**Kick-off memo: cold chamber die casting machine**

Our customers cast aluminium housings and brackets on ageing machines and want to keep their dies. We need a horizontal cold chamber die casting machine that takes those dies. We plan to build 60 a year.

What it must do:
- Cast up to 2.5 kg of aluminium a shot, ladled in by the customer's own ladler.
- Hold the die shut on a projected area of 350 cm², runners included, at a metal pressure that can be set from 60 to 90 MPa.
- Reach a plunger speed of 4 m/s in a dry shot.
- Make 50 shots an hour, 4,000 hours a year.
- Open the die by 400 mm, and eject with 100 kN over 90 mm.

What it must fit:
- Dies up to 600 x 600 mm, and 350 to 600 mm thick when shut.
- T-slots 28 to ISO 299 in both die faces.
- Dies gated either at the platen's centre or 175 mm below it. Each is bored for a 120 mm sleeve that reaches 100 mm into it.
- A space 7.5 m long, 2.5 m wide and 2.8 m high, in a hot and dirty foundry.
- A dry mass of 20 t at most.
- A 400 V three-phase supply of 80 A, cooling water at 4 bar and air at 6 bar.

Safety:
- Nobody may be able to reach a moving danger point while the machine runs.
- An emergency stop or a power failure must drain all stored oil pressure by itself.

Cost: we aim at a works cost of 220,000 euros. Processes and suppliers are open. Please come back with a layout, the main sizes and an honest list of what falls short.

**Design reasoning**

**From a 350 cm² casting to the clamp force**

The metal pushes the die open with 35,000 mm² x 90 MPa = 3,150 kN. I design for 4,000 kN, about a quarter more. At 50 shots an hour and 4,000 hours, the clamp locks 200,000 times a year, so bars, links and pins are a fatigue matter.

**A toggle instead of a large ram**

A direct ram at 140 bar would need 3,150 kN / 14 MPa = 225,000 mm², a bore of 535 mm. Over 400 mm it swallows 90 litres, so it needs a prefill valve and a large tank, and must stay under pressure while the casting freezes.

A double toggle needs far less oil. A 140 mm cylinder pushes the crosshead with 14 MPa x 15,394 mm² = 215 kN, and the nearly straight links multiply that and then hold the load. The crosshead's 458 mm stroke opens the die by 460 mm. At 140 mm/s it takes 3.3 s and 129 l/min, which a 130 l/min pump on a 37 kW motor supplies.

Four link chains carry 1,000 kN each. Their 90 mm pins work in double shear: 1,000 kN / (2 x 6,350 mm²) = 79 MPa. The pins are nitrided and the bushes hardened bearing steel, because the pressure on a bush, less its oil groove and chamfers, is 1,000 kN / (90 x 82 mm) = 136 MPa.

**Bars that stretch, and a platen that follows**

Four 120 mm bars on 820 mm centres leave 700 mm clear both ways for a 600 mm die. Their smallest section is a smooth 111 mm neck beside each thread: 1,000 kN / 9,677 mm² = 103 MPa. Over some 2.5 m between nuts they stretch about 1 mm, so the rear platen slides on ways and only the fixed platen is bolted down. The clamp force closes through platens, links and bars, and the welded base carries weight.

The moving platen must not hang on the bars. Two bronze wedge shoes carry it on hardened strips, and are reset as they wear.

**Dies from 350 to 600 mm thick**

Spacer plates would mean handling up to 250 mm of steel at a die change. Instead, the rear platen moves along the bars on four toothed nuts. One hydraulic motor turns all four through a ring gear, so they stay in step; four separate motors could drift apart and load the bars unequally. The range is 300 to 700 mm. The price is that the rear platen's bushes ride on the thread's crests with thick dies.

**A shot the pump can't feed**

The 120 mm hole in the dies limits the sleeve. With a 70 mm bore, its wall is 25 mm. Between the drawn-back tip and the sleeve's end lie 400 mm, or 1.54 litres, and 2.5 kg of aluminium (about 1.04 litres) fills 68 % of that. A 60 mm bore would be 92 % full and would spill.

90 MPa on the 70 mm tip takes 346 kN. One cylinder giving that at 140 bar needs a 177 mm bore, and at 4 m/s it draws 99 l/s. I split the job. A 110 mm cylinder fills the die and needs 38 l/s at 4 m/s. That is still 2,280 l/min, far beyond the pump, so an accumulator drives it. One full 500 mm stroke uses 4.8 litres, which the pump replaces in 2.2 s.

Then a stepped piston, 140 on 80 mm, multiplies the pressure by 3.06. The plunger force rises from 133 to 407 kN, or 106 MPa in the metal. A second accumulator drives it. This is charged through a reducing valve, which so sets the casting pressure.

**Two gate heights**

Shifting the die instead of the shot fails: a 600 mm die has only 50 mm to spare above and below. So the fixed platen has two sleeve seats 175 mm apart, and the whole shot unit rises on a jack. Two slides run in guides on the platen, which clamp them at the chosen height.

Four rods tie the shot cylinder's support to these slides, so the shot force stays out of the base. The lower pair lies nearer the shot axis and takes 70 % of the force, 144 kN a rod, or 41 MPa at the root of its M72x4 thread.

**Making sixty a year**

Platens and crosshead are full-mould steel castings. Welded platens would put seams in the path of 1,000 kN pulses; castings carry their lugs and arms in one piece, and foam patterns need no draft. Mass speaks against thickening them: 20 mm more on all three platens adds 1.1 x 1.04 x 0.06 m x 7,850 kg/m³ = 0.54 t.

The cost aim decides the links. Forging dies don't pay at 240 of a kind a year, so links are flame cut from 42CrMo4 plate, milled and bored. The bases are welded S235, stress relieved before their tops are milled. Tie bars and piston rods are turned, ground and chromed. The sleeve is nitrided H13, and the tip, a wear part, is ductile iron. Guards are laser-cut, folded sheet on frames of sawn tube.

**Bought parts, and what happens at a stop**

Motor, pump, valves, nitrogen bottles, jack, cooler, lubricator, seals and electrical devices are bought, with standard faces and ports. All cylinders but the bought jack share one type of seal. A soft starter eases the motor onto the supply.

Each sliding door has a two-channel switch. An open one removes the power from the clamp's and shot's valves, and shuts a monitored valve ahead of the clamp's valve. Two valves that open without current drain the accumulators.

**Order of assembly**

Weld and machine the base, close its tank, fit ways and strips, and bolt on the fixed platen. Join the shot base; fit sleeve and slides, lower the support with its cylinder, slide in the rods, and add valve blocks and accumulators. Build rear platen, toggle and moving platen as one group and crane it in. Slide in the bars; fit nuts, ring gear and housings. Power unit, hoses, guards and wiring follow.

**Check against the brief**

- 2.5 kg a shot: met, at 68 % fill.
- 350 cm² at 90 MPa: 4,000 kN against 3,150, with the bars at 103 MPa, but their life isn't shown. Their threads swing by ±49 MPa, and handbooks give about ±40, so before release they need a fatigue sum with the nuts' relief, which the toothed nuts lack, and thicker bars if it fails. The platens' bending is also to be worked out. The clamp holds only if the metal's push centres within 110 mm above or below the platen's middle; the buyer must say where it lies in low-gated dies. Locking is to be tested: I estimate 185 to 200 kN with pin friction, and the cylinder has 215.
- 60 to 90 MPa: to be tested. The valve's 70 to 140 bar gives 53 to 106 MPa, less friction and the accumulator's fall in pressure. The second accumulator's gas must stand below its oil pressure, so low settings need a lower precharge.
- 4 m/s dry: to be tested; estimate 5.3 m/s.
- 50 shots an hour: to be tested; estimate 60 to 90. Wear over 4,000 hours is also to be tested.
- Opening 400 mm: met, 460.
- Ejection: met, 133 kN over 110 mm.
- Dies 600 x 600 and 350 to 600 thick: met, 700 x 700 clear and 300 to 700.
- T-slots, sleeve and both gate heights: met, with 28 mm slots in both faces, a 120 mm sleeve standing out 100 mm, and seats 175 mm apart.
- Space: met. It is 5.9 m long at the thickest die and about 6.4 m with hoses; 2.0 m wide, or 2.1 m while the cabinet door swings; and 2.44 m high with the shot unit raised.
- 20 t: estimate 18.1 t dry without the guards still missing, to be weighed with them.
- Supply of 80 A: met in running, 69 A; the starting peak is to be tested, and as even a soft start draws well over 80 A, the buyer must first confirm that the supply bears it. Water cools oil and plunger, and its flow at 4 bar is to be worked out; air works the tip oiler, which is made for 6 bar.
- Hot and dirty foundry: not shown. Wipers, air filters and a 12 kW cooler are drawn; the heat in oil and cabinet has yet to be calculated.
- No reachable danger point: missed. The doors close only the two sides of the die space, which stays open above, and an arm can reach up into it through the scrap windows and the gap under the doors. Toggle and plunger coupling lie open too. Before release the machine needs a roof over the die space, flaps on the scrap windows and a guard round the coupling, which is opened at each tip change, all switched like the doors, and fixed guards round the toggle and along the gap under the doors. The ladler's way through the guards has to be worked out so that no hand reaches the plunger.
- Draining at a stop: missed in part. Both accumulators drain by themselves, in a time to be tested, but closed valves can keep oil trapped under pressure in the shot cylinder, the manifold, and the clamp's, ejector's and height motor's lines. Before release each of these needs a way to the tank through a valve that opens without current. The jack's hand valve also shuts oil in under the raised shot unit, which needs solid props to stand on, so that the jack can be emptied before the machine runs. The model still lacks these drain valves and props, as well as the guards named above and the ladler's way through them. Whether the locked toggle holds without oil is to be tested.
- 220,000 euros: not costed, which it must be before release. Plate links, foam patterns, one motor for four nuts and standard valves serve it.

There is no core-pull circuit, only a spare pole on the valve board for one.

design.py (build123d, millimetres) builds the pieces and their assembly, and ends with product, the parts list, where each made piece names the folder of its shop programs. Its other words: bodies: what moves as one, the first standing still; joins: how the copies of a body hold; joints: a tree, each at 0 in the pose drawn; stops: copies that meet at the end of a range; loops: pins that close a linkage; couples: gears, screws, belts and cables; cables: drawn only; order: each copy with the way it comes from, and how far; show: about six seconds of the product at work; yearly: how many are made in a year; spec: the ratings, loads, sizes and flows of such a product; drives: what moves each axis; tools: tool points with their payload; harnesses: wires and cables with their ends, holds and runs, cut to length; fills: oil, gas, sand, potting or vacuum in a vessel, not drawn. Part 1 of 10:

FILE: design.py
"""Horizontal cold chamber die casting machine, 4,000 kN, with a double five-point toggle."""
from contextlib import contextmanager
from functools import cache
from math import acos, atan2, ceil, cos, degrees, hypot, pi, radians, sin, sqrt, tan

from build123d import *


def pairs(u, v):
    """The four places at plus and minus u, v."""
    return [(a * u, b * v) for a in (-1, 1) for b in (-1, 1)]


def mid(span):
    return (span[0] + span[1]) / 2


def size(span):
    return span[1] - span[0]


def rect(us, vs, r=0):
    """Corners of a rectangle; a single number is a half width."""
    (u0, u1), (v0, v1) = (s if isinstance(s, (tuple, list)) else (-s, s) for s in (us, vs))
    return [(u0, v0, r), (u1, v0, r), (u1, v1, r), (u0, v1, r)]


def grid(us, vs):
    return [(u, v) for u in us for v in vs]


def polar(r, angle, about=(0, 0)):
    return (about[0] + r * cos(radians(angle)), about[1] + r * sin(radians(angle)))


def circle(r, n, start=0):
    return [polar(r, start + 360 * k / n) for k in range(n)]


def press(d):
    """The interference of a press fit of that diameter."""
    return round(0.05 + d / 3000, 2)


# ======================================================================== sizes
# A pair (a, b) named _X, _Y or _Z is a span. Places on a face are (y, z), (x, z) or (x, y).
T1_5, T2, T3, T6, T10, T13, T16, T19, T25, T38 = 1.52, 1.9, 3.04, 6.35, 9.53, 12.7, 15.88, 19.05, 25.4, 38.1  # stock sheet and plate
RUN, EASY, WELD_GAP, SQUEEZE = 0.08, 0.3, 0.2, 0.8  # on a diameter: running play, play for heat or paint, and a welded pipe's; a seal's squeeze on a side
EYE_BOLT, EYE_BOLT_DEPTH = 12, 26  # tapped for DIN 580, to lift blocks of up to 340 kg
SIDES = (-1, 1)  # the operator's side, the far side
CLEAR = {4: 4.5, 5: 5.5, 6: 6.6, 8: 9, 10: 11, 12: 13.5, 16: 17.5, 20: 22, 24: 26}  # ISO 273
CAP_HEAD = {4: (7, 3), 5: (8.5, 4), 6: (10, 5), 8: (13, 6), 10: (16, 8), 12: (18, 10), 16: (24, 14), 20: (30, 17), 24: (36, 19)}  # head, key
HEX_HEAD = {8: (13, 5.3, 6.8), 10: (16, 6.4, 8.4), 12: (18, 7.5, 10.8), 16: (24, 10, 14.8), 20: (30, 12.5, 18), 24: (36, 15, 21.5)}  # flats, head, nut
PIPE = {"G1/8": (9.73, 0.907, 8, 14), "G1/4": (13.16, 1.337, 12, 19), "G1/2": (20.96, 1.814, 14, 27), "G3/4": (26.44, 1.814, 16, 32),
        "G1": (33.25, 2.309, 18, 41), "G1 1/2": (47.8, 2.309, 22, 55), "G2": (59.61, 2.309, 24, 70)}  # ISO 228: diameter, pitch, stud, flats
CAVITY = {"G1/4": (11, 36, 6), "G3/4": (23, 58, 16), "G1": (29, 58, 20), "G1 1/2": (44, 78, 32)}  # for screw-in valves: the side room, its depth, the seat
FACE_RINGS = [(9, 2), (15, 2), (22, 3), (38, 3), (62, 3), (160, 3)]  # O-rings: bore, cord

# ---- ratings
OIL_BAR, CLAMP_FORCE, MOTOR_WATTS, MOTOR_RPM = 140, 4_000_000, 37_000, 1480
DIE_HEIGHT, DIE_RANGE = 380, (300, 700)
CLAMP_STROKE, EJECTOR_STROKE, SHOT_STROKE, BOOST_STROKE, DOOR_STROKE = 458, 110, 500, 100, 1000
SHOT_OUT = 110  # the shot piston stands this far from its rear stop

# ---- main axes and faces
AXIS_Z, SHOT_DROP = 940, 175
SHOT_Z = AXIS_Z - SHOT_DROP
BAR_D, BAR_AT, BAR_PITCH = 120, 410, 6
BAR_THREAD, BAR_BUSH_BORE = BAR_D, BAR_D + 0.2  # the rear platen's bushes also ride on the thread's crests; the play allows for a hot platen
BARS = pairs(BAR_AT, BAR_AT)
PLATEN_Y, PLATEN_Z = 550, 520  # half width, half height
REAR_FACE, REAR_T = -2030, 370
FIXED_FACE, FIXED_T = -50, 280
MOVING_FACE, MOVING_T = FIXED_FACE - DIE_HEIGHT, 270
SUPPORT_FACE, SUPPORT_T = 1622, 130
REAR, MOVING, FIXED, SHOT = (REAR_FACE, 0, AXIS_Z), (MOVING_FACE, 0, AXIS_Z), (FIXED_FACE, 0, AXIS_Z), (SUPPORT_FACE, 0, SHOT_Z)  # the modules' origins

# ---- base
BASE_X, BASE_Y, BASE_H, WEB_Y, DECK_Y = (-2915, 172), 615, 350, 530, 335
WEB_Z, INNER_Y, BASE_END = (T19, BASE_H - T25), WEB_Y - T16, BASE_X[0] - T16
FEET_X, GUSSET_AT, RIBS_X = (-2170, -1410, -650), 78, (-2388, -1940)
LEVELLERS_X, LEVELLER_Y = [x - 40 for x in FEET_X] + [70], 572
BULKHEADS_X, BAFFLE_X, TRAY_Z = (-1290, -660, -30), -1960, 140
WINDOWS_X, WINDOW_Z = ((-1222, -794), (-528, -100)), (150, 290)
COVER_AT, COVER_SIZE, COVER_SCREWS, GAUGE_PORTS = (-2168, 217), (330, 166), grid((-148, -50, 50, 148), (-68, 68)), [(0, -38), (0, 38)]
LID_X, LID_Y, GASKET_T, GASKET_GAP, TANK_TAP = (-2828, -1268), DECK_Y + 28, 2, 1.6, 12.7  # threads in the tank's walls stop short of the oil
LID_SCREWS = grid(range(-2780, -1300, 365), (-350, 350)) + grid((-2814, BULKHEADS_X[0] + T16 / 2), [0])
LID_TOP = BASE_H + GASKET_GAP + T6
RATING_AT, DRAIN_AT, CABLE_WAY, FILTER_SCREWS = (-1722, 214), (-1730, 50), (20, 288), pairs(55, 55)
FILTER_AT, BREATHER_AT = (-2680, 262), (-2772, -120)
SUCTION_AT, SUCTION_D, SUCTION_FLANGE, SUCTION_HEAD, SUCTION_SCREWS = (FEET_X[1], 142), 100, 10, 34, pairs(50, 50)
JOINT_PAD_T, JOINT_FLANGE_T = 35, 28.5
SHELF_X, BASE_JOINT = (-3085, -2800), BASE_X[1] + T19 + JOINT_PAD_T
JOINT_SCREWS = grid((-318, 318), range(75, 256, 60))
EJECTOR_PIPES, SHOT_PIPES, RETURN_PIPES = [(-30, 250), (40, 250)], grid((-250, -180), [85]), grid((-90, 10), [85])
PIPE_D, RETURN_D, PIPE_START, EJECTOR_PIPE_END, PIPE_END = 35, 76, -2945, -1260, 215
PIPE_WALL, RETURN_WALL, RETURN_L = 6, 10, PIPE_END - BAFFLE_X + 50  # the shot's oil returns beyond the baffle
WAY_X, WAY_Y, WAY_T, WAY_H, TOE_Y = (-2720, -1935), 430, 30, 65, 575
WAY_SCREW_Y, HOLD_SCREWS, HOLD_T = WAY_Y + 40, (-350, -210, 0, 210, 350), 25
STRIP_X, STRIP_Y, STRIP_W, STRIP_T, SLIDE_RAIL_T, STRIP_SCREWS = (-1768, -168), 425, 110, 18, 35, range(-750, 751, 375)
STRIP_TOP = BASE_H + SLIDE_RAIL_T + STRIP_T
PLATEN_DOWELS, DOWEL_D = grid([FIXED_FACE + 80], (-582, 582)), 20
PLATEN_SCREWS, PLATEN_FOOT = grid((FIXED_FACE + 45, FIXED_FACE + 115, FIXED_FACE + 185), (-582, 582)), 105

# ---- toggle: (x, z) from the rear platen's origin
PIN_A, LINK_1, LINK_2, LINK_TILT, ARM_D, ARM_ANGLE, LINK_3, EAR_Z = (170, 400), 310, 560, 2, 235, 10, 144, 208
PIN_B = polar(LINK_1, -LINK_TILT, PIN_A)
PIN_C = polar(LINK_2, -LINK_TILT, PIN_B)
PIN_D = polar(ARM_D, -LINK_TILT - ARM_ANGLE, PIN_A)
PIN_E = (PIN_D[0] - sqrt(LINK_3 ** 2 - (PIN_D[1] - EAR_Z) ** 2), EAR_Z)
LUG_X = REAR_FACE + PIN_C[0] - MOVING_FACE
MAIN_PIN, MAIN_BUSH, DRIVE_PIN, DRIVE_BUSH = 90, 104, 45, 55
DRIVE_Y, INNER_LEAF_Y, MIDDLE_Y, OUTER_LEAF_Y = (70, 120), (120.5, 170.5), (171, 261), (261.5, 311.5)
KEEPER_AT, KEEPER_EDGE, KEEPER_SLOT, KEEPER_SCREWS, PIN_END = 58, 36, (0, T10 + 0.2), (-25, 25), 20
LINK_CLIP, LINK_CLIP_SLOPE = (LINK_1 / 2, 35), 20
GUIDE_D, GUIDE_BUSH, GUIDE_Y, POCKET, ARM_END = 60, 72, 420, 170, 510
HUB_X, WING_X, CROSSHEAD_NUT_FLATS = (-80, 40), (-60, 40), 85
ARM_TIP, ARM_BLOCK_X, GUIDE_BOSS, GUIDE_FLAT, DRIVE_EYE, DRIVE_NIPPLES = 112, (450, ARM_END), 110, 53, 42, grid((8, LINK_3 - 8), [0])
SIGNAL_AT, SIGNAL_END, SIGNAL_RAIL_Y, SIGNALS_X, SIGNAL_D, DOG_D, DOG_L = (-355, -25), -456, -375, (-905, -825, -440), 14, 24, 20

# ---- clamp cylinder, from the rear platen's origin
CLAMP_BORE, CLAMP_ROD, CLAMP_THREAD, CLAMP_PISTON, CLAMP_FLANGE, CLAMP_SPIGOT, CLAMP_TUBE = 140, 80, 56, 100, 30, 26, 166
GLAND_SEAT, GLAND_NOSE, GLAND_FLAT, CLAMP_SEAL_AT, ROD_WIPER_W, PISTON_LOCK = 130, 30, 120, -10, 7, 18
CLAMP_FRONT = -REAR_T - 55
CLAMP_BARREL = CLAMP_STROKE + CLAMP_PISTON + 2 * CLAMP_SPIGOT
CLAMP_SCREWS, CAP_SCREWS, CAP_T, CAP_BOSS, CAP_WAY = circle(106, 8, 22.5), circle(94, 8, 22.5), 50, 165, 19

# ---- die height drive, from the rear platen's origin
MODULE, BACKLASH, NUT_TEETH, RING_TEETH, PINION_TEETH, GEAR_W = 5, 0.4, 38, 194, 20, 50
PINION_Y, PINION_L, PINION_KEY = -MODULE * (RING_TEETH + PINION_TEETH) / 2, 82, (8, 15.8)  # DIN 6885 keyway: its width, and its floor from the axis
NUT_SEAT, NOTCH, THRUST_T, NUT_L, NUT_THREAD_L, HOUSING_L = -235, 288, 10, 260, 165, 312
REAR_FOOT_X = (NUT_SEAT, -10)
WAY_STOPS = [REAR_FACE + x + DIE_HEIGHT - h + s * CAP_HEAD[12][0] / 2 - mid(WAY_X) for s, x, h in zip(SIDES, REAR_FOOT_X, DIE_RANGE[::-1])]
HOUSING_D, HOUSING_BORE, HOUSING_FOOT, HOUSING_GAP = 240, 204, (110, 30), (MODULE * (RING_TEETH + 4), REAR_T + NUT_SEAT + GEAR_W + 10)
COVER_SEAT, COVER_L, COVER_BORE, COVER_LOCK = 130, 426, 124, 22
HOUSING_SCREWS = [(96, 96), (-96, 96), (96, -96)]
RING_BORE, ROLLER_D, ROLLER_PIN_FLATS, GUARD_BACK, GUARD_HALF = 800, 70, 41, -480, 500
ROLLERS = circle((RING_BORE - ROLLER_D - RUN) / 2, 4, 45)
MOTOR_FACE, BRACKET_SCREWS, SAE_A = -475, grid((-352, -312), (-45, 10, 65)), [(0, -53.2), (0, 53.2)]
BRACKET_X, BRACKET_Y, BRACKET_Z, BRACKET_STEP, BRACKET_R, SAE_A_PILOT = (18, 108, 175), (-78, -60, -PLATEN_Y - PINION_Y, 48), (-68, 92), 100, 10, 82.6
BAR_X, BAR_SHANK = (-2870, 342), (-2150, FIXED_FACE + FIXED_T - 60)
BAR_NECK_D, BAR_NECK_L, BAR_NECK_R, NUT_GROOVE_R, NUT_GROOVE_DEPTH = 111, 40, 25, (68, 76), 28
FIXED_NUT_L, LOCK_T, LOCK_SCREWS, BAR_END_SCREWS = 112, T25, circle(88, 4), [(-28, 0), (28, 0)]
OILER_AT, OILER_SCREWS, LIFT_HOLE_AT, SOCKETS = (-127, 400), circle(27, 4), (-160, 188), [(-188, -445), (-120, -445)]
LUBE_AT, LUBE_SCREWS, HOOD_SIZE, HOOD_SCREWS = (-155, -125), [(-70, 55), (70, 55)], (220, 166, 134), (-68, 68)
METER_AT, METER_SCREWS, LUBE_OUTLETS = (-60, -230), [(0, -45), (0, 45)], grid([94], (22, 10))
COLLAR_FLANGE, COLLAR_FEED = 176, -35
WAY_FEEDS, KNEE_CLIPS, TOP_CLIP = grid((-515, 515), [SOCKETS[0][1]]), grid((-400, 400), [-508]), (-25, 300)
RISER_CLIPS = {"low": (482, -270, 90), "high": (445, 268, 30), "corner": (292, 420, 90)}  # y, z and slope, on each side
COUNTER_X = -REAR_T - GEAR_W / 2
SIGNAL_RAIL_SCREWS = [(-325, -45), (-325, 15)]

# ---- die faces and ejector, from the moving platen's origin
SLOTS_Y = (-280, -140, 140, 280)
BUSH_D, BUSH_L, BOSS_END, WIPER_W = 140, 120, -400, 10
SHOE_X, SHOE_SIZE, SHOE_TAPER, BOSS_D = -135, (240, 100, 25), 1 / 25, 190  # the shoe's thickness is that of its middle
SHOE_HEAD_X, SHOE_HEAD_H, SHOE_PULL, SHOE_PUSH = (22, 40), 57, [(-12, 45)], [(12, 45)]  # from the die face and the strip's top
OIL_FEED_X, SHOE_FEED_Z, BACK_CLIPS, LUG_CLIP, LUG_CLIP_SLOPE = -200, -481, pairs(500, 280), (-430, 305), 30
SHOE_GROOVE = [(k * (SHOE_X - OIL_FEED_X) / 2, y) for k, y in zip(range(-2, 3), (0, 35, -35, 35, 0))]
SHOE_GROOVE_W, SHOE_GROOVE_D = 6.35, 1.5
EJECTOR_RAIL_Y, EJECTOR_RAIL_SCREWS, EJECTOR_SWITCHES_X = 252, grid([290], (-32, 32)), (-432, -302)
KNOCKOUTS, PILLARS, EJECTOR_TIES, BRIDGE_HALF = pairs(210, 90), pairs(120, 82), pairs(62, 62), (150, 115)
EJECTOR_BORE, EJECTOR_ROD, EJECTOR_THREAD, EJECTOR_PISTON, EJECTOR_SPIGOT, EJECTOR_SEAL_AT = 110, 50, 36, 60, 15, 17
PILLAR_D, PILLAR_BUSH, EJECTOR_NUT_FLATS, EJECTOR_NUT_H = 40, 50, 55, 18
EJECTOR_PLATE_X, EJECTOR_PLATE_HALF, BRIDGE_X = (-440, -400), (240, 119), (-590, -520)
EJECTOR_BARREL = EJECTOR_STROKE + EJECTOR_PISTON + 2 * EJECTOR_SPIGOT
EJECTOR_CAP_T = 50

# ---- sleeve and height slides, from the fixed platen's origin
TIP_D, TIP_L, SLEEVE_D, SLEEVE_X, COLLAR_D, COLLAR_T, POUR_X = 70, 80, 120, (-100, 325), 160, 20, 258
SLEEVE_SCREWS = circle(70, 2, 45)  # they keep sleeve and blank in until the die covers them
SLIDE_Y, SLIDE_T, TONGUE, CROWN_Z = 235, 70, (20, 35), 660
SLIDE_GUIDES_Z, SLIDE_GUIDE_Y, SLIDE_GUIDE_HEEL, SLIDE_GUIDE_SCREWS, SLIDE_GUIDE_SINK = (-330, 495), 273, 30, (-120, 0, 120), 26
SLIDE_GUIDE_FEED, SLIDE_GUIDE_RELIEF = (SLIDE_Y + TONGUE[0] / 2 - SLIDE_GUIDE_Y, 45), (18, 0.5)
UPPER_SLIDE_HALF, SLIDE_BOSS_Y, SLIDE_BOSS_T = 75, 150, 100
TIP_OILER_AT = (-490, -66)
LADLE_ROOM, NOZZLE_SLOPE, NOZZLE_TAIL, NOZZLE_CLIP = 90, 30, 14, (-250, 10)
NOZZLE_AT, NOZZLE_OUT = polar(84, 180 - NOZZLE_SLOPE, (0, -SHOT_DROP)), SLEEVE_X[1] + 10 - FIXED_T

# ---- shot base and ladler post
SHOT_BASE_X, SHOT_BASE_Y, SHOT_BASE_H, SHOT_WEB_Y, FASCIA_Z, HORN_Z = (BASE_JOINT + JOINT_FLANGE_T, 1734), 345, 355, 290, 277, 458
SHOT_DECK_Y, SHOT_RIBS_X, SHOT_LEVELLERS = SHOT_BASE_Y - T38, (737, 885, 1589), grid((842, 1640), (-320, 320))
SUPPORT_MID = SUPPORT_FACE + SUPPORT_T / 2
LIFT_POSTS_Y, LIFT_POST_D, JACK_SCREWS, CENTRING_Z = (-215, 215), 50, pairs(30, 72), 411
LIFT_BUSH_D, LIFT_BUSH_L, LIFT_FLOAT, LIFT_FEED, LIFT_FEED_SEAT = 78, 50, 0.7, 15, 37
JACK_FACE, JACK_INLET = 47, [(-16, 45)]
POST_AT, POST_FOOT_Z, POST_SCREWS, POST_TOP, POST_CLAMPS_Z, TABLE_Z = (912, -478), 372, pairs(75, 85), 960, (862, 895, 928), 1212
TABLE_SCREWS, POST_CHANNEL, POST_D, POST_COLUMN_D, POST_CLAMP_ANGLE = grid((-75, 105), (-30, 30)), (204, 50, 10), 114, 95, 60
WATER_AT, WATER_SCREWS, GREASE_AT, GREASE_SCREWS = (1490, 265), [(-91, 0), (91, 0)], (1400, 10), [(-45, 0), (45, 0)]
GREASE_OUTLETS, GREASE_ELBOW_D, GREASE_DROP, GREASE_CLIPS, GREASE_SLOPE = [(-18, 0), (18, 0)], 12, 39, grid([1540], (-115, 115)), 40

# ---- shot unit, from the support's origin
SUPPORT_Y, SUPPORT_Z, SUPPORT_CHAMFER = 300, (SHOT_BASE_H - SHOT_Z, 698), 5
TOP_RODS, LOW_RODS, SHOT_ROD_D = grid((-76, 76), (580,)), grid((-188, 188), (-243,)), 72
ROD_END_D, ROD_END_L = 80, 200  # the shot rods' rear thread, whose lock nut passes over the shank
SHOT_BORE, PISTON_ROD, SHOT_PISTON = 110, 65, 80
BARREL_SEAT, BARREL_NOSE, BARREL_THREAD, BARREL_PITCH, HEAD_NUT = 51, 22, 150, 2, (195, 24)
GUIDE_RING_T, GUIDE_RING_W = 1.5, 9.7  # a guide ring's groove
SHOT_GUIDES, SHOT_LOCK = (13, 67), 28  # on the piston
BARREL_X = (BARREL_SEAT - SHOT_STROKE - SHOT_PISTON, BARREL_SEAT)
BARREL_SCREWS, BARREL_FLANGE = circle(122, 12, 15), 50
HEAD_X, HEAD_HALF, HEAD_EDGE_R, GLAND_T, GLAND_SCREWS = (-660, -467), 110, 5, 26, circle(60, 6)
PISTON_FACE = BARREL_X[1] - SHOT_OUT - SHOT_PISTON
ROD_SHOULDER, COUPLING_L, COUPLING_SCREWS, PLUNGER_L = -802, 76, [(-38, 22), (38, 22)], 505
COUPLING_FACE = ROD_SHOULDER - T19 - COUPLING_L
SWITCH_ROD_AT, ROD_GUIDE_SCREWS = (-95, 135), [(-640, -30), (-560, 60)]
SHOT_RAIL_SCREWS, SHOT_SWITCHES_X, ENCODER_AT = grid((-545, -490), (88,)), (-345, -115), (-110, 88)
WIRE_OUTLET = (-32, -22, 8)  # on the encoder
DRAW_WIRE_AT = (-HEAD_HALF - T6 - WIRE_OUTLET[2], ENCODER_AT[1] + WIRE_OUTLET[1])
SHOT_THREAD, SHOT_SEAL_AT, TIP_THREAD, TIP_THREAD_L, WATER_WAY, WATER_IN, WATER_OUT = 42, 8, 36, 47, 14, 54, 66
HEAD_BORE, CUSHION_L, CUSHION_GAPS, PLUNGER_D, PLUNGER_COLLAR = 90, 30, (0.5, 0.06), 50, (60, 14)
TIP_FLATS, TIP_FLATS_L, PLUNGER_FLATS = 60, 18, 55
OUTLET_X, OUTLET_Y, OUTLET_Z, OUTLET_PORT = (-632, -425), 105, (-215, -HEAD_HALF), -556
BLOCK_X, BLOCK_Y, BLOCK_Z, BLOCK_SCREWS, BLOCK_EAR = (SUPPORT_T, 368), 150, (-100, 165), grid((-183, 183), (-65, 0, 65)), (45, 215)
SPIGOT_D, BLOCK_SPIGOT, CHAMBER_D, VALVE_Z = 140, 20, 90, (BLOCK_Z[1], 351)
BOOST_BORE, BOOST_RAM, BOOST_PISTON, BOOST_SPIGOT = 140, 80, 70, 170
BOOST_PILOT, BOOST_PILOT_L, BOOST_SEAL_AT, BOOST_GUIDE_AT, RAM_SEAL_AT, RAM_GUIDE_AT, RESET_AT, EAR_ROOT_R = 158, 8, 12, 27, 25, 42, 21, 10
BOOST_HEAD_X, BOOST_TIES, BOOST_SCREWS, BOOST_HALF, BOOST_FLANGE_T = (483, 653), pairs(72, 72), grid((-134, 134), (-74, 0, 74)), 98, 36
BOOST_END = BLOCK_X[1] - BOOST_PILOT_L + BOOST_STROKE + BOOST_PISTON
BOOST_VALVE_X, BOOST_VALVE_Z, BOOST_BOSS = (372, 645), (100, 175), (100, 25)
# Accumulator rows: x, foot, top, barrel, bore; the foot's half sizes, screws, their size and length; its oil way; bottles' y, diameter, length, flange; strap's z; bridge's half width, height; gauge's y
FAST = dict(x=243, foot=VALVE_Z[1], top=1328, d=219, bore=180, plate=(110, 110), screws=pairs(92, 92), m=16, screw=60, way=45, y=275, bottle=203, length=750, flange=124, strap=840, half=46, high=40, gauge=-335)
BOOST = dict(x=566, foot=BOOST_VALVE_Z[1], top=1060, d=127, bore=100, plate=(65, 70), screws=pairs(48, 58), m=12, screw=45, way=28, y=230, bottle=159, length=725, flange=92, strap=583, half=36, high=36, gauge=-185)
ACCUMULATOR_CAP, ACCUMULATOR_PLUG, ACCUMULATOR_PISTON, GAS_WAY, STRAP_GAP = 15, 54, 120, 15, 0.1
CAP_THREAD_L, CAP_SEAL_AT, CAP_LOCK_AT, FOOT_T, NECK_D, NECK_L = 32, ACCUMULATOR_CAP + 46, 20, 25, 60, 10
GAS_SEAL_AT, GAS_GUIDES = 30, (13, 107)  # on the accumulators' pistons

# ---- oil ways of the shot unit, from the shot axis over the outlet and under each accumulator
# A plugged drilling is: the face's way and level, thread, place, end, diameter. A riser is: place, diameter.
OUTLET, UNDER_FAST, UNDER_BOOST = ((SUPPORT_FACE + x, 0, SHOT_Z) for x in (OUTLET_PORT, FAST["x"], BOOST["x"]))
OUTLET_SCREWS, OUTLET_WAY, OUTLET_VALVES_Z, VALVE_SINK = grid((-50, 70), (-85, 85)), 36, -154, 44
EXHAUST_PORT, RETURN_PORT, PILOT_LINE, RESET_PORT = (68, 0), (-9, 62), (55, -170), (36, -146)
OUTLET_PLUGS = [("+Y", OUTLET_Y, "G1/4", (99, PILOT_LINE[1]), 0, 5)]
VALVE_SCREWS, CARTRIDGE_Z, CARTRIDGE_SCREWS, CARTRIDGE_PILOTS = grid((-83, 97), (-132, 132)), 255, pairs(42.5, 42.5), 50  # ISO 7368, size 40
SHOT_GAUGE_AT, FAST_NEEDLE, LIFT_VALVE_AT, DUMP_PORT = (19, 145), (7, 50), (62, 100), (51, -108)
BOOST_NEEDLE, LOGIC_Z, PILOT_AT, SUPPLY_PORT, JACK_PORT = (22, 52), 130, (-74, -94), (-56, -104), (72, -135)
FEED_X, FEED_Y, CHECK_SIZE, DUMP_SIZE, SLOW_VALVE_AT, BOOST_CHECK_AT, PILOT_PORT = -23, -85, (56, 70), (45, 81), (-18, 70), (-80, 142), (47, PILOT_LINE[0])
CHARGING_X, SLOW_GALLERY_Z, BOOST_DUMP_X, RETURN_GALLERY = 15, 288, -150, (42, -25)
TRANSFERS, TRANSFER_D, TRANSFER_SEAT, TRANSFER_RINGS = {"supply": (103, 130), "tank": (-104, 128), "jack": (-128, 114)}, 18, 16, (-11, 11)
FAST_RISERS = {"shot": ((FEED_X, FEED_Y), CHECK_SIZE[0]), "dump": ((FAST_NEEDLE[0], -30), 5), "gauge": ((SHOT_GAUGE_AT[0], 0), 5), "tank": ((CARTRIDGE_PILOTS, -102), 8),
               "supply": ((CHARGING_X, 106), 12), "slow": ((SLOW_VALVE_AT[0], 106), 16), "lift": ((LIFT_VALVE_AT[0], 103), 5), "jack": ((LIFT_VALVE_AT[0], -128), 5)}
BOOST_RISERS = {"boost": ((0, FEED_Y), 25), "supply": (SUPPLY_PORT, 16), "jack": ((-38, -129), 5), "dump": ((BOOST_NEEDLE[0], -40), 5), "tank": ((-73, -119), 5)}
SHOT_BLOCK_PLUGS = [("+Y", BLOCK_Y, "G1 1/2", (FEED_X, 0), FEED_Y - 14, 38), ("+Y", BLOCK_Y, "G1", RETURN_GALLERY, DUMP_PORT[1], 28), ("+Y", BLOCK_Y, "G1/4", (PILOT_PORT[0], -62), DUMP_PORT[1], 5),
                    ("+X", BLOCK_X[1] - FAST["x"], "G1/4", (-124, FAST_NEEDLE[1]), FAST_NEEDLE[0], 5)]
FAST_VALVE_PLUGS = [("+X", BLOCK_X[1] - FAST["x"], "G1/4", (-12, CARTRIDGE_Z), -CARTRIDGE_PILOTS - 5, 8), ("+Y", BLOCK_Y, "G1/2", (SLOW_VALVE_AT[0], SLOW_GALLERY_Z), 0, 18),
                    ("+X", BLOCK_X[1] - FAST["x"], "G1/4", (116, SLOW_GALLERY_Z), SLOW_VALVE_AT[0], 5)]
BOOST_HEAD_PLUGS = [("+Y", BLOCK_Y, "G1", (0, 0), FEED_Y - 14, 28), ("+X", BOOST_HEAD_X[1] - BOOST["x"], "G1/4", (-132, -62), -44, 10),
                    ("+X", BOOST_HEAD_X[1] - BOOST["x"], "G1/4", (BOOST_RISERS["tank"][0][1], BOOST_NEEDLE[1]), BOOST_RISERS["tank"][0][0] - 3, 6)]
SUPPLY_GALLERY = (SUPPLY_PORT[0], 119)
BOOST_VALVE_PLUGS = [("+Y", BLOCK_Y, "G1/2", SUPPLY_GALLERY, SUPPLY_PORT[1] - 4, 18), ("-Y", -BLOCK_Y, "G1/4", (-84, 148), PILOT_AT[1], 5),
                     ("-Y", -BLOCK_Y, "G1/4", (BOOST_RISERS["tank"][0][0], TRANSFERS["tank"][1]), TRANSFERS["tank"][0], 6), ("+Y", BLOCK_Y, "G1/4", (BOOST_DUMP_X, 146), TRANSFERS["tank"][0], 5),
                     *[("+X", BOOST_VALVE_X[1] - BOOST["x"], *way) for way in (("G1/2", (BOOST_RISERS["dump"][0][1], BOOST_CHECK_AT[1]), BOOST_DUMP_X - 4, 12), ("G1/4", (PILOT_AT[1], 148), -67, 5), ("G1/4", (-119, 148), -88, 6))]]
BOOST_VALVE_SCREWS = grid((-34, 54), (-80, 80)) + [(42, -137)]

# ---- power unit and manifold
PUMP_Y, PUMP_Z, MOTOR_FLANGE, BELL_L = 965, T19 + T25 + 225, -2230, 230
MOTOR_FEET = grid((-149, -149 - 286), (-178, 178))  # IEC 225S
BELL_SCREWS, SAE_C = circle(200, 8, 22.5), [(-90.5, 0), (90.5, 0)]
MANIFOLD_AT, MANIFOLD_X, MANIFOLD_Y, MANIFOLD_H, MANIFOLD_FOOT, MANIFOLD_SCREWS = (-2975, 25), 110, 135, 270, (171, 20), pairs(80, 153)
# ISO 4401-03 and -05, about the middle of the screws
VALVE_FACES = {6: dict(m=5, screws=[(-20.25, 15.5), (20.25, 16.25), (20.25, -16.25), (-20.25, -15.5)], d=6, P=(1.25, -10.4), T=(1.25, 10.4), A=(-7.55, 0), B=(9.95, 0), seat=42, screw=50, sandwich=40),
               10: dict(m=6, screws=pairs(27, 23), d=11, P=(0, 16.7), T=(-23.8, -9.5), A=(-10.3, 1.6), B=(10.3, 1.6), seat=30, screw=40, sandwich=50)}
# Valve stations: y, size, turn, the hoses' thread, the upper and the lower hose
STATIONS = [(-98, 10, 180, "G3/4", "shot supply", "shot back"), (-26, 10, 180, "G3/4", "clamp close", "clamp open"),
            (46, 10, 180, "G3/4", "eject", "eject back"), (108, 6, 0, "G1/2", "height in", "height out")]
SERVICES_Z, PRESSURE_GALLERY, TANK_PORT, CHECKS_AT = (235, 185), (0, 150), (112, 95), (28, 140)
TANK_GALLERY, GALLERY_D = (28, 108), 22
PUMP_PORTS, RELIEF_WAY = {"large": (-69, 130), "small": (69, 130)}, (-91, 121)
MANIFOLD_PLUGS = [("-Y", -MANIFOLD_Y, "G3/4", TANK_GALLERY, TANK_PORT[0] + 3, GALLERY_D), ("-X", -MANIFOLD_X, "G1/2", RELIEF_WAY, PUMP_PORTS["small"][0], 18)]
COOLER_AT, COOLER_SCREWS = (300, 150), pairs(150, 85)

# ---- guards and controls
GUARD_Y, RAIL_X, RAIL_Z, RAIL_W, TUBE, TUBE_WALL = 720, (-2850, 4), (1475, 1550), 50, 40, 3
GUARD_POST_X, GUARD_POST_Z, STUB_X, STUB_Z, KNEE_AT = -2830, 240, -2412, 1326, (-2665, 1030)
GUARD_FOOT_SCREWS, RAIL_LUG_SCREWS, RAIL_HEAD_SCREWS = grid((-35, 35), (575,)), grid((645, 615), (1515,)), grid((-60, 60), (515,))
DOOR_W, DOOR_Z, DOOR_KINK, DOOR_TUCK, HANGERS_X, ROLLER_Z = 1030, (325, 1467), (355, 400), 30, (-385, 385), 1510.5
HANGER_Y, BUFFER_SIZE = -16.5, (80, 22, 50)
HANDLE_X, HANDLE_Z, LEDGES_Z = 456, (622, 900), (430, 1136, 1440)
DOOR_OPEN = {-1: 0, 1: DOOR_STROKE}
LOW_GUIDE_X, LOW_GUIDE_Z, LOW_ROLLERS_X, LOW_ROLLER_D = (-1191, -894), (282, 322), (-130, -30, 30, 130), 22
LOW_GUIDE_Y = GUARD_Y - DOOR_TUCK - T2 - LOW_ROLLER_D / 2 - EASY
STRUT_FOOT, STRUT_HEAD, STRUT_BAR = (-1255, 190), (-1170, 302), 20
COLUMN_X, COLUMN_Z = (4, 219), (562, AXIS_Z + PLATEN_Z)
COLUMN_SCREWS, PANEL_Z, PANEL_W, PANEL_SCREWS = grid((50, 173), (780, 1300)), (717, 1362), 194, pairs(85, 220)
BUTTON_ROWS, BUTTON_PITCH = (1310, 1260, 1208, 1158, 1106, 1056, 1006, 958, 910, 862, 812, 762), 50
BUTTONS = ("SWS", "SWG", "SGS", "SWS", "SSS", "WSS", "RGM", "EGG", "SSS", "SSS", "MSS", "GGE")  # selector, white, green, red, mushroom, emergency stop
DOOR_SWITCH_AT = (696, 1410)
BOX_AT, BOX_SIZE, BOX_SCREWS, BOX_SCREW_IN = (-2715, 314), (360, 152, 80), (-55, 55), 17
BOX_GLANDS_Z, BOX_GLANDS_X, BOX_OUTLETS_X, BOX_GLAND_AT = (55, 25, -38), (-160, -125, 20, 60, 100, 140), (-85, -45), 42
BOX_FIXINGS, BOX_SEAL_GAP, BOX_OUTLET_AT = grid((-148, 45), (-45, 45)), 1.5, 34
COLUMN_GLANDS_X, COLUMN_GLAND_IN, COLUMN_TIES_X, COLUMN_TIES_Z = (0, 60), 70, (186, 206), (875, 730)
LOOM_BAR_D, LOOM_BAR_R, LOOM_BAR_X, LOOM_BAR_HALF, LOOM_BAR_H, CONTACT_DEPTH = 6, 9, -29, 298, 86, 46

# ---- control cabinet: (u, v) from its middle, as seen through the open door
CABINET_X, CABINET_Z, CABINET_D, DOOR_DEPTH = (4, 504), (490, AXIS_Z + PLATEN_Z), 280, 20
CABINET_HALF, RIM_W, PLATE_HALF, CABINET_POSTS, POST_H = (size(CABINET_X) / 2 - T3, size(CABINET_Z) / 2 - T3), 16, (220, 440), pairs(205, 425), 20
DIN_RAILS_Z, DIN_RAIL_SCREWS, LOW_RAIL_SCREWS = (320, 105, -110, -325), 155, 205
POWER_U, POLE_PITCH, WAY_PITCH, WIRE_LEVEL = 105, 16, 4.2, 28
DUCT_W, DUCT_H, DUCT_WALL, DUCT_SLOT, DUCT_PITCH = 40, 60, 2, 13, 25
CROSS_DUCT_U, CROSS_DUCTS_V, SIDE_DUCT_U = (-168, 32), [mid(pair) for pair in zip(DIN_RAILS_Z, DIN_RAILS_Z[1:])], 190
SIDE_DUCT_L, SIDE_DUCTS_V = 480, (CROSS_DUCTS_V[1], 90)  # the left one for 24 V, the right one for 400 V
FAN_CUTOUT, FAN_IN, FANS_V = 125, 180, (-385, 375)
SCREEN_AT, SCREEN_SCREWS, ISOLATOR_AT, ISOLATOR_SCREWS, CABINET_STOP_AT = (0, 300), pairs(138, 90), (170, DIN_RAILS_Z[3]), pairs(24, 24), (-110, 60)
WALL_STUDS, DOOR_STUD = {1: (440, 110), -1: (160, 230)}, (-200, 350)  # on the side walls: v, and from the back
MOTOR_CABLE, MOTOR_GLAND, POWER_GLANDS = 24, (-50, 258), grid((94, 184), [700])
CABINET_GLANDS_X, CABINET_GLAND_IN = dict(zip(("earth", "safety", "keys", "valves", "box", "ejector", "air", "shot valves", "shot sensors"), range(222, 480, 32))), 85
CABINET_GLANDS = {"dump valves": (CABINET_GLANDS_X["shot valves"], 117)} | {name: (x, CABINET_GLAND_IN) for name, x in CABINET_GLANDS_X.items()}

# ---- cable ways
CABLE_LIFT, TALL_LIFT, TIE_MOUNT_H = 20, 40, 5
THIN_LEAD, DATA_CABLE, CONTROL_CABLE, VALVE_LEADS, SMALL_CONDUIT, TRUNK_CONDUIT = 3.7, 6.5, 8, 10, 14, 27
WEB_CLAMPS, DECK_CLAMPS, OUTLET_CLAMP = grid((-1050, -700, -350), [128]), [(700, 280), (560, 280)], (101, -165)
TRUNK_CLAMPS = {"tank end": grid((-350, 50, 470), [25]), "shelf": grid((-2740, -2280), [660]), "web": [(-1750, 280), *grid((-1300, -860, -500, -150), [305])]}
END_CLAMPS_Z, FASCIA_CLAMPS = {"safety": 325, "keys": 295, "air": 265, "trunk": 200}, grid((1500, 1050, 600), [315])
VALVE_CLAMPS = {"top": (-2748, -570), "lid": (-2760, -310), "shelf": (-2880, -235), "manifold": (35, 245)}
SENSOR_CLAMPS, PILOT_CLAMP, SUPPORT_CLAMP = [(-560, 270), (-275, 315)], (-130, 100), (80, 30)
TROUGH_X, TROUGH_Y, TROUGH_W, TROUGH_H, TROUGH_SCREWS = (-1520, -865), PLATEN_Y + TALL_LIFT, 48, 35, (-312, 312)
PLATEN_CLAMPS, LOOP_CLAMP, FLANGE_CLAMPS = {"back": (430, 0), "side": (-140, -30)}, (-60, -240), grid((-840, -490, -140), [TROUGH_Y])
CABLE_PIPE, AIR_UNIT_AT, AIR_UNIT_SCREWS, BASE_EARTH = (48, 40), (470, 225), [(-66, 26), (45, 26)], (585, 290)

# ---- circuit boards. A socket is: the middle of its mouth, the edge it lies on, and its nets from pin 1.
BOARD_T, BOARD_HOLE, STANDOFF_D, STANDOFF_L = 1.6, 4.3, 7.1, 25
PANEL_BOARD_AT, PANEL_BOARD, PANEL_BOARD_HOLES = (98, 1040), rect(60, 110, 3), pairs(54, 104) + [(54, 10), (-54, 10)]
VALVE_BOARD = [(-170, -62, 3), (-105, -62, 3), (-105, -26, 3), (-25, -26, 3), (-25, -62, 3), (90, -62, 3), (90, 16, 3), (-170, 16, 3)]
VALVE_BOARD_HOLES = [(-164, -56), (-164, -3), (-65, -14), (-19, -56), (84, -56), (84, 10)]
SOCKET_PEGS = (3, 2.15, 4.6, 3)  # Micro-Fit: pitch; its pegs from the end pins, from the mouth, and across
KEYS, LAMPS = [f"KEY{k}" for k in range(1, 33)], [f"LAMP{k}" for k in range(1, 5)]
JOG_SWITCHES = range(24, 28)  # these selectors have two contacts: die, ejector, plunger and die height
STOP_CHAIN, TWO_HANDS = [[f"STOP{channel}{link}" for channel in (1, 2)] for link in "ABCD"], [["LEFT1", "LEFT2"], ["RIGHT1", "RIGHT2"]]
SAFETY_NETS = [*STOP_CHAIN[1], *STOP_CHAIN[3], *TWO_HANDS[0], *TWO_HANDS[1]]


def sensor(*signals):
    return ["+24V", "0V", *signals]


def solenoid(name):
    return [name.upper().replace(" ", "_"), "0V"]


PANEL_SOCKETS = {"J1": ((60, 35), "+X", sensor("KEYS_A", "KEYS_B")), "J2": ((60, -70), "+X", SAFETY_NETS + ["FRONT1", "FRONT2"]), "J3": ((30, 110), "+Y", sensor("FRONT1", "FRONT2")),
                 "J4": ((-28, -110), "-Y", ["+24V", "0V", *LAMPS, *KEYS[:16]]), "J5": ((9, -110), "-Y", KEYS[16:]), "J6": ((36, -110), "-Y", SAFETY_NETS)}
CLAMP_SIGNALS = ("DIE_OPEN", "DIE_SLOW", "DIE_LOCKED", "TOOTH")
VALVE_SOCKETS = {"J1": ((BOX_OUTLETS_X[1], -26), "-Y", ["V_STOP", "0V", "V_GUARD"]), "J2": ((BOX_OUTLETS_X[0], -26), "-Y", sensor("BOX_A", "BOX_B")),
                 "J3": ((-143, 16), "+Y", [net for name in CLAMP_SIGNALS for net in sensor(name)]), "J4": ((-100, 16), "+Y", solenoid("load large") + solenoid("load small")),
                 **{f"J{5 + k}": ((-16 + 28 * k, 16), "+Y", solenoid(a) + solenoid(b)) for k, (*_, a, b) in enumerate(STATIONS)},
                 "J9": ((90, -7), "+X", sensor("LUBE_LOW", "LUBE")), "J10": ((90, -25), "+X", sensor("OIL1")), "J11": ((90, -42), "+X", sensor("OIL2")),
                 "J12": ((-71, 16), "+Y", ["V_STOP", *sensor("BLOCKED", "V_GUARD")])}  # its first pole is spare, for a core puller's valve
# The signal terminals, cable by cable from the right. Plug-in bridges join the ways of +24V, those of V_STOP, and those of 0V, of which the first is earthed to the rail.
FIELD_WAYS = {"safety": PANEL_SOCKETS["J2"][2], "keys": PANEL_SOCKETS["J1"][2], "valves": VALVE_SOCKETS["J1"][2], "box": VALVE_SOCKETS["J2"][2],
              "ejector_back": sensor("EJECTOR_BACK"), "ejector_out": sensor("EJECTOR_OUT"), "air": solenoid("tip oil"), "fast": solenoid("fast"), "boost": solenoid("boost"), "slow": solenoid("slow"),
              "fast_dump": ["V_STOP", "0V"], "boost_dump": ["V_STOP", "0V"], "switch1": sensor("SHOT_FAST"), "switch2": sensor("SHOT_HOME"), "encoder": sensor("SHOT_A", "SHOT_B")}
FIELD_NETS = [net for nets in FIELD_WAYS.values() for net in nets]

GREY, WHITE, BLACK, STEEL, ZINC = "#5b6875 paint", "#eef1f0 paint", "blackened steel", "steel", "zinc steel"
S235, C45, CRMO, DC01, BRONZE, IRON = "mild steel S235", "steel C45", "alloy steel 42CrMo4", "steel DC01", "bronze CuSn12", "ductile iron GJS-600"


# ======================================================================== features
ADD, CUT, KEEP = Mode.ADD, Mode.SUBTRACT, Mode.INTERSECT
WAYS = {"+X": (1, 0, 0), "-X": (-1, 0, 0), "+Y": (0, 1, 0), "-Y": (0, -1, 0), "+Z": (0, 0, 1), "-Z": (0, 0, -1)}
OUT = {-1: "-Y", 1: "+Y"}
CENTRE = [(0, 0)]


def shifted(places, by):
    return [(u + by[0], v + by[1]) for u, v in places]


def spot(axis, level, u, v):
    return {"X": (level, u, v), "Y": (u, level, v), "Z": (u, v, level)}[axis]


def square_to(axis, level):
    return {"X": Plane.YZ.offset(level), "Y": Plane.XZ.offset(-level), "Z": Plane.XY.offset(level)}[axis]


def outline(points):
    """A face through corners (u, v) or (u, v, radius)."""
    corners = []
    for before, here, after in zip([points[-1], *points], points, [*points[1:], points[0]]):
        p = Vector(*here[:2])
        if len(here) < 3 or not here[2]:
            corners.append([p])
            continue
        a, b = (Vector(*before[:2]) - p).normalized(), (Vector(*after[:2]) - p).normalized()
        half = acos(a.dot(b)) / 2
        reach = here[2] / tan(half)
        corners.append([p + a * reach, p + (a + b).normalized() * (here[2] / sin(half) - here[2]), p + b * reach])
    edges = []
    for here, after in zip(corners, [*corners[1:], corners[0]]):
        if len(here) == 3:
            edges.append(Edge.make_three_point_arc(*here))
        if (after[0] - here[-1]).length > 1e-6:
            edges.append(Edge.make_line(here[-1], after[0]))
    return Face(Wire(edges))


def hexagon(flats):
    return circle(flats / sqrt(3), 6)


def eyes(*rounds):
    """A link's face: the band round circles (u, v, radius), given anticlockwise."""
    normals = [degrees(atan2(b[1] - a[1], b[0] - a[0]) - acos((a[2] - b[2]) / hypot(b[0] - a[0], b[1] - a[1]))) for a, b in zip(rounds, [*rounds[1:], rounds[0]])]
    edges = []
    for k, (a, b) in enumerate(zip(rounds, [*rounds[1:], rounds[0]])):
        start, sweep = normals[k - 1], (normals[k] - normals[k - 1]) % 360
        edges.append(Edge.make_three_point_arc(*(polar(a[2], start + sweep * f, a) for f in (0, 0.5, 1))))
        edges.append(Edge.make_line(polar(a[2], normals[k], a), polar(b[2], normals[k], b)))
    return Face(Wire(edges))


def gear(teeth):
    """An involute spur gear's face, 20 degrees, with a tooth on the first axis."""
    pitch = MODULE * teeth / 2
    base, root, tip = pitch * cos(radians(20)), pitch - 1.25 * MODULE, pitch + MODULE
    involute = lambda r: tan(acos(base / r)) - acos(base / r)
    half = lambda r: degrees((pi * MODULE / 2 - BACKLASH) / (2 * pitch) + involute(pitch) - involute(max(r, base)))
    foot = max(base, root + 0.4 * MODULE) if base > root else root  # where the flank leaves the root's fillet
    flare = lambda r: degrees(MODULE / 4 / root) * ((foot - r) / (foot - root)) ** 3 if r < foot else 0
    edges = []
    for k in range(teeth):
        at = lambda r, side, k=k: polar(r, 360 * k / teeth + side * (half(r) + flare(r)))
        for side in SIDES:
            edges.append(Edge.make_three_point_arc(at(foot, side), at(pitch, side), at(tip, side)))
            if base > root:
                edges.append(Edge.make_three_point_arc(at(root, side), at((2 * root + foot) / 3, side), at(foot, side)))
        edges += [Edge.make_line(at(tip, -1), at(tip, 1)), Edge.make_line(at(root, 1), at(root, -1, k + 1))]
    return Face(Wire(edges))


def prism(axis, shape, a, b, mode=ADD):
    """Sketches a face or its corners square to the axis, and extrudes it from a to b."""
    with BuildSketch(square_to(axis, min(a, b))) as sketch:
        add(shape if isinstance(shape, Face) else outline(shape))
    extrude(sketch.sketch, amount=abs(b - a), dir=WAYS["+" + axis], mode=mode)


def block(xs, ys, zs, mode=ADD, r=0):
    prism("Z", rect(xs, ys, r), *(zs if isinstance(zs, (tuple, list)) else (-zs, zs)), mode)


def boss(axis, d, a, b, places=CENTRE, mode=ADD):
    with BuildSketch(square_to(axis, min(a, b))) as sketch:
        with Locations(*places):
            Circle(d / 2)
    extrude(sketch.sketch, amount=abs(b - a), dir=WAYS["+" + axis], mode=mode)


def holes(axis, d, a, b, places=CENTRE):
    boss(axis, d, a, b, places, CUT)


def counterbored(axis, m, face, back, places, depth=None):
    """Holes for cap screws whose heads sink into the face."""
    holes(axis, CLEAR[m], face, back, places)
    holes(axis, CAP_HEAD[m][0] + 2, face, face + (depth or m + 1) * (1 if back > face else -1), places)


def port_depth(thread):
    """The stud's length, and three pitches for the tap's lead and its chips."""
    _, pitch, stud, _ = PIPE[thread]
    return stud + ceil(6 * pitch) / 2


def port(axis, thread, face, end, places, d):
    """An ISO 228 port in the face, drilled on to the end."""
    holes(axis, PIPE[thread][0], face, face + port_depth(thread) * (1 if end > face else -1), places)
    holes(axis, d, face, end, places)


def drill_point(way, d, end, at):
    """The cone beyond the end of a drilling that stops in another."""
    add(Solid.make_cone(d / 2, 0, d / 2 / tan(radians(59)), Plane(spot(way[1], end, *at), z_dir=WAYS[way])), mode=CUT)


def cavity(axis, thread, face, end, places):
    """For a screw-in valve: a port, the room of its side way, and the seat of its nose, drilled on to the end."""
    room, depth, seat = CAVITY[thread]
    port(axis, thread, face, end, places, seat)
    holes(axis, room, face, face + depth * (1 if end > face else -1), places)


def plugged(drillings):
    for way, face, thread, at, end, d in drillings:
        port(way[1], thread, face, end, [at], d)


def transfer_way(name, d, face, end):
    holes("X", TRANSFER_D, face, face + TRANSFER_SEAT * (1 if end > face else -1), [TRANSFERS[name]])
    holes("X", d, face, end, [TRANSFERS[name]])


def valve_face(nominal, at, turn, top, **ends):
    """Taps an ISO 4401 pattern, turned by 0 or 180, in a top face, drills each port down to its end, and returns the ports' places."""
    face, s = VALVE_FACES[nominal], -1 if turn else 1
    place = lambda q: (at[0] + s * q[0], at[1] + s * q[1])
    holes("Z", face["m"], top, top - 14, [place(q) for q in face["screws"]])
    for name, end in ends.items():
        holes("Z", face["d"], top, end, [place(face[name])])
    return {name: place(face[name]) for name in ends}


def ring_round(d):
    return next(ring for ring in FACE_RINGS if ring[0] > d)


def ring_seats(axis, face, inward, ways):
    """Recesses that squeeze an O-ring by a fifth, round ways (place, diameter) that cross a joint."""
    for at, d in ways:
        bore, cord = ring_round(d)
        holes(axis, bore + 2 * cord, face, face + inward * 0.8 * cord, [at])


def revolved(profile, axis="Z", mode=ADD):
    """Revolves corners (radius, level) or (radius, level, fillet) about the axis."""
    with BuildSketch(Plane.XZ if axis == "Z" else Plane.YX) as sketch:
        add(outline(profile))
    revolve(sketch.sketch, Axis.Z if axis == "Z" else Axis.X, mode=mode)


def shaft(start, *steps, bore=0, lead=0, mouth=0, axis="Z", mode=ADD):
    """A stepped round from the start through (diameter, end) steps; both ends have a lead-in chamfer, and the bore one at each mouth."""
    points, level = [], start
    for d, end in steps:
        points += [(d / 2, level), (d / 2, end)]
        level = end
    if lead:
        way = lead if level > start else -lead
        points = [(points[0][0] - lead, start), (points[0][0], start + way), *points[1:-1], (points[-1][0], level - way), (points[-1][0] - lead, level)]
    inward = mouth if level > start else -mouth
    inside = [(bore / 2, level - inward), (bore / 2, start + inward)] if mouth else []
    revolved([(bore / 2 + mouth, start), *points, (bore / 2 + mouth, level), *inside], axis, mode)


def relief(d, pitch, shoulder, toward, axis="Z"):
    """DIN 76 undercut between a shoulder and the thread that lies toward +1 or -1 of it."""
    shaft(shoulder, (d + 1, shoulder + toward * round(2.5 * pitch)), bore=d - 1.5 * pitch, axis=axis, mode=CUT)


def folded(path, t):
    """The section of a sheet that lies to the left of the path, bent at an inside radius of 1.25 thicknesses, or at a point's own."""
    points, insides = [Vector(*p[:2]) for p in path], [p[2] if len(p) > 2 else 1.25 * t for p in path]
    ways = [(b - a).normalized() for a, b in zip(points, points[1:])]
    near, far = [], []
    for p, r, a, b in zip(points, insides, [ways[0], *ways], [*ways, ways[-1]]):
        q = p + Vector(-a.Y - b.Y, a.X + b.X) * (t / (1 + a.dot(b)))
        turn = a.cross(b).Z
        radii = (0, 0) if abs(turn) < 1e-9 else (r + t, r) if turn > 0 else (r, r + t)
        near.append((p.X, p.Y, radii[0]))
        far.append((q.X, q.Y, radii[1]))
    return near + far[::-1]


def tray(w, h, depth, t, bottom=True):
    """A sheet on z = 0 with its edges folded up, relieved at the corners; the flange at -y may be left off."""
    x, y, relief = w / 2, h / 2, 2.75 * t
    prism("Y", folded([(-x, depth), (-x, 0), (x, 0), (x, depth)], t), relief - y, y - relief)
    prism("X", folded([(-y, depth), (-y, 0), (y, 0), (y, depth)][not bottom:], t), relief - x, x - relief)
    for s in SIDES:
        block((s * x, s * (x - t)), y - t - 0.4, (relief, depth))
        if bottom or s > 0:
            block(x - 0.4, (s * y, s * (y - t)), (relief, depth))

def tube(axis, a, b, w=TUBE, h=TUBE, wall=TUBE_WALL, at=(0, 0)):
    prism(axis, Pos(*at) * outline(rect(w / 2, h / 2, 2 * wall)), a, b)
    prism(axis, Pos(*at) * outline(rect(w / 2 - wall, h / 2 - wall, wall)), a, b, CUT)


def rod_groove(axis, rod, level):
    """ISO 5597 housing for a rod seal, 10 wide about the level."""
    holes(axis, rod + 10, level - 5, level + 5)


def seal_lead(rod, shoulder=0, toward=1):
    """Eases the shoulder of a rod, over which its seal is pushed."""
    revolved([((rod - RUN) / 2 - 1, shoulder), (rod / 2 + 1, shoulder), ((rod - RUN) / 2 + 1, shoulder + 6 * toward)], mode=CUT)


def piston_groove(axis, bore, level):
    """ISO 7425 housing for a piston or cap seal, 8 wide about the level."""
    shaft(level - 4, (bore + 2, level + 4), bore=bore - 10, axis=axis, mode=CUT)


def guide_grooves(bore, levels):
    """Housings for a piston's guide rings."""
    for level in levels:
        shaft(level - GUIDE_RING_W / 2, (bore + 2, level + GUIDE_RING_W / 2), bore=bore - 2 * GUIDE_RING_T, mode=CUT)


def lead_corners(bore, face, inward):
    """The cone of 20 degrees at a bore's mouth, which opens wider than a free seal."""
    r, wider, long = bore / 2, 1.5, 4
    return [(0, face), (r + wider, face), (r, face + inward * long), (0, face + inward * long)]


def bore_lead(axis, bore, face, inward):
    revolved(lead_corners(bore, face, inward), axis, CUT)


# ======================================================================== list of pieces
PIECES = {}


def thread(male, d, pitch, a, b, axis="Z", places=CENTRE):
    return [{"male": male, "d": d, "pitch": pitch, "from": spot(axis, a, *p), "to": spot(axis, b, *p)} for p in places]


def male(*words):
    return thread(True, *words)


def female(*words):
    return thread(False, *words)


def pipe_stud(name):
    return male(*PIPE[name][:2], 0, -PIPE[name][2])


def pipe_port(name, face, inward, axis, places):
    return female(*PIPE[name][:2], face, face + inward * port_depth(name), axis, places)


def listed(name, shape, **entry):
    PIECES[name] = entry
    shape.label = name
    return shape


def piece(**entry):
    """Lists what make_side_plate() builds as the piece "Side plate"."""
    def wrap(function):
        word = function.__name__.removeprefix("make_")
        folder = {} if "bought" in entry else {"folder": word}
        return cache(lambda: listed(word.replace("_", " ").capitalize(), function(), **folder, **entry))
    return wrap


def made(material, finish, **more):
    return piece(material=material, finish=finish, **more)


def bought(name, finish, grams, material="steel", **more):
    return piece(bought=name, finish=finish, grams=grams, material=material, **more)


# ======================================================================== standard parts
# Cap screws are of class 12.9, and bolts of 8.8. They are set with thread locker, as are the rods and pins that screw into a piece.
@cache
def make_cap_screw(m, length):
    head, key = CAP_HEAD[m]
    with BuildPart() as p:
        shaft(-length, (m, 0), (head, m), lead=min(0.6, m / 10))
        prism("Z", hexagon(key), 0.45 * m, m, CUT)
    return listed(f"Cap screw M{m}x{length}", p.part, bought=f"ISO4762 M{m}x{length}", finish=BLACK)


def hex_head(flats, a, b):
    corner = flats / sqrt(3) + 0.01
    drop = 0.8 * (corner - flats / 2)
    prism("Z", hexagon(flats), a, b)
    revolved([(0, a), (flats / 2 - 0.1, a), (corner, a + drop), (corner, b - drop), (flats / 2 - 0.1, b), (0, b)], mode=KEEP)


@cache
def make_bolt(m, length):
    with BuildPart() as p:
        hex_head(HEX_HEAD[m][0], 0, HEX_HEAD[m][1])
        shaft(-length, (m, 1), lead=0.6)
    return listed(f"Bolt M{m}x{length}", p.part, bought=f"ISO4017 M{m}x{length}", finish=ZINC)


@cache
def make_nut(m):
    with BuildPart() as p:
        hex_head(HEX_HEAD[m][0], 0, HEX_HEAD[m][2])
        holes("Z", m, 0, HEX_HEAD[m][2])
    return listed(f"Nut M{m}", p.part, bought=f"ISO4032 M{m}", finish=ZINC)
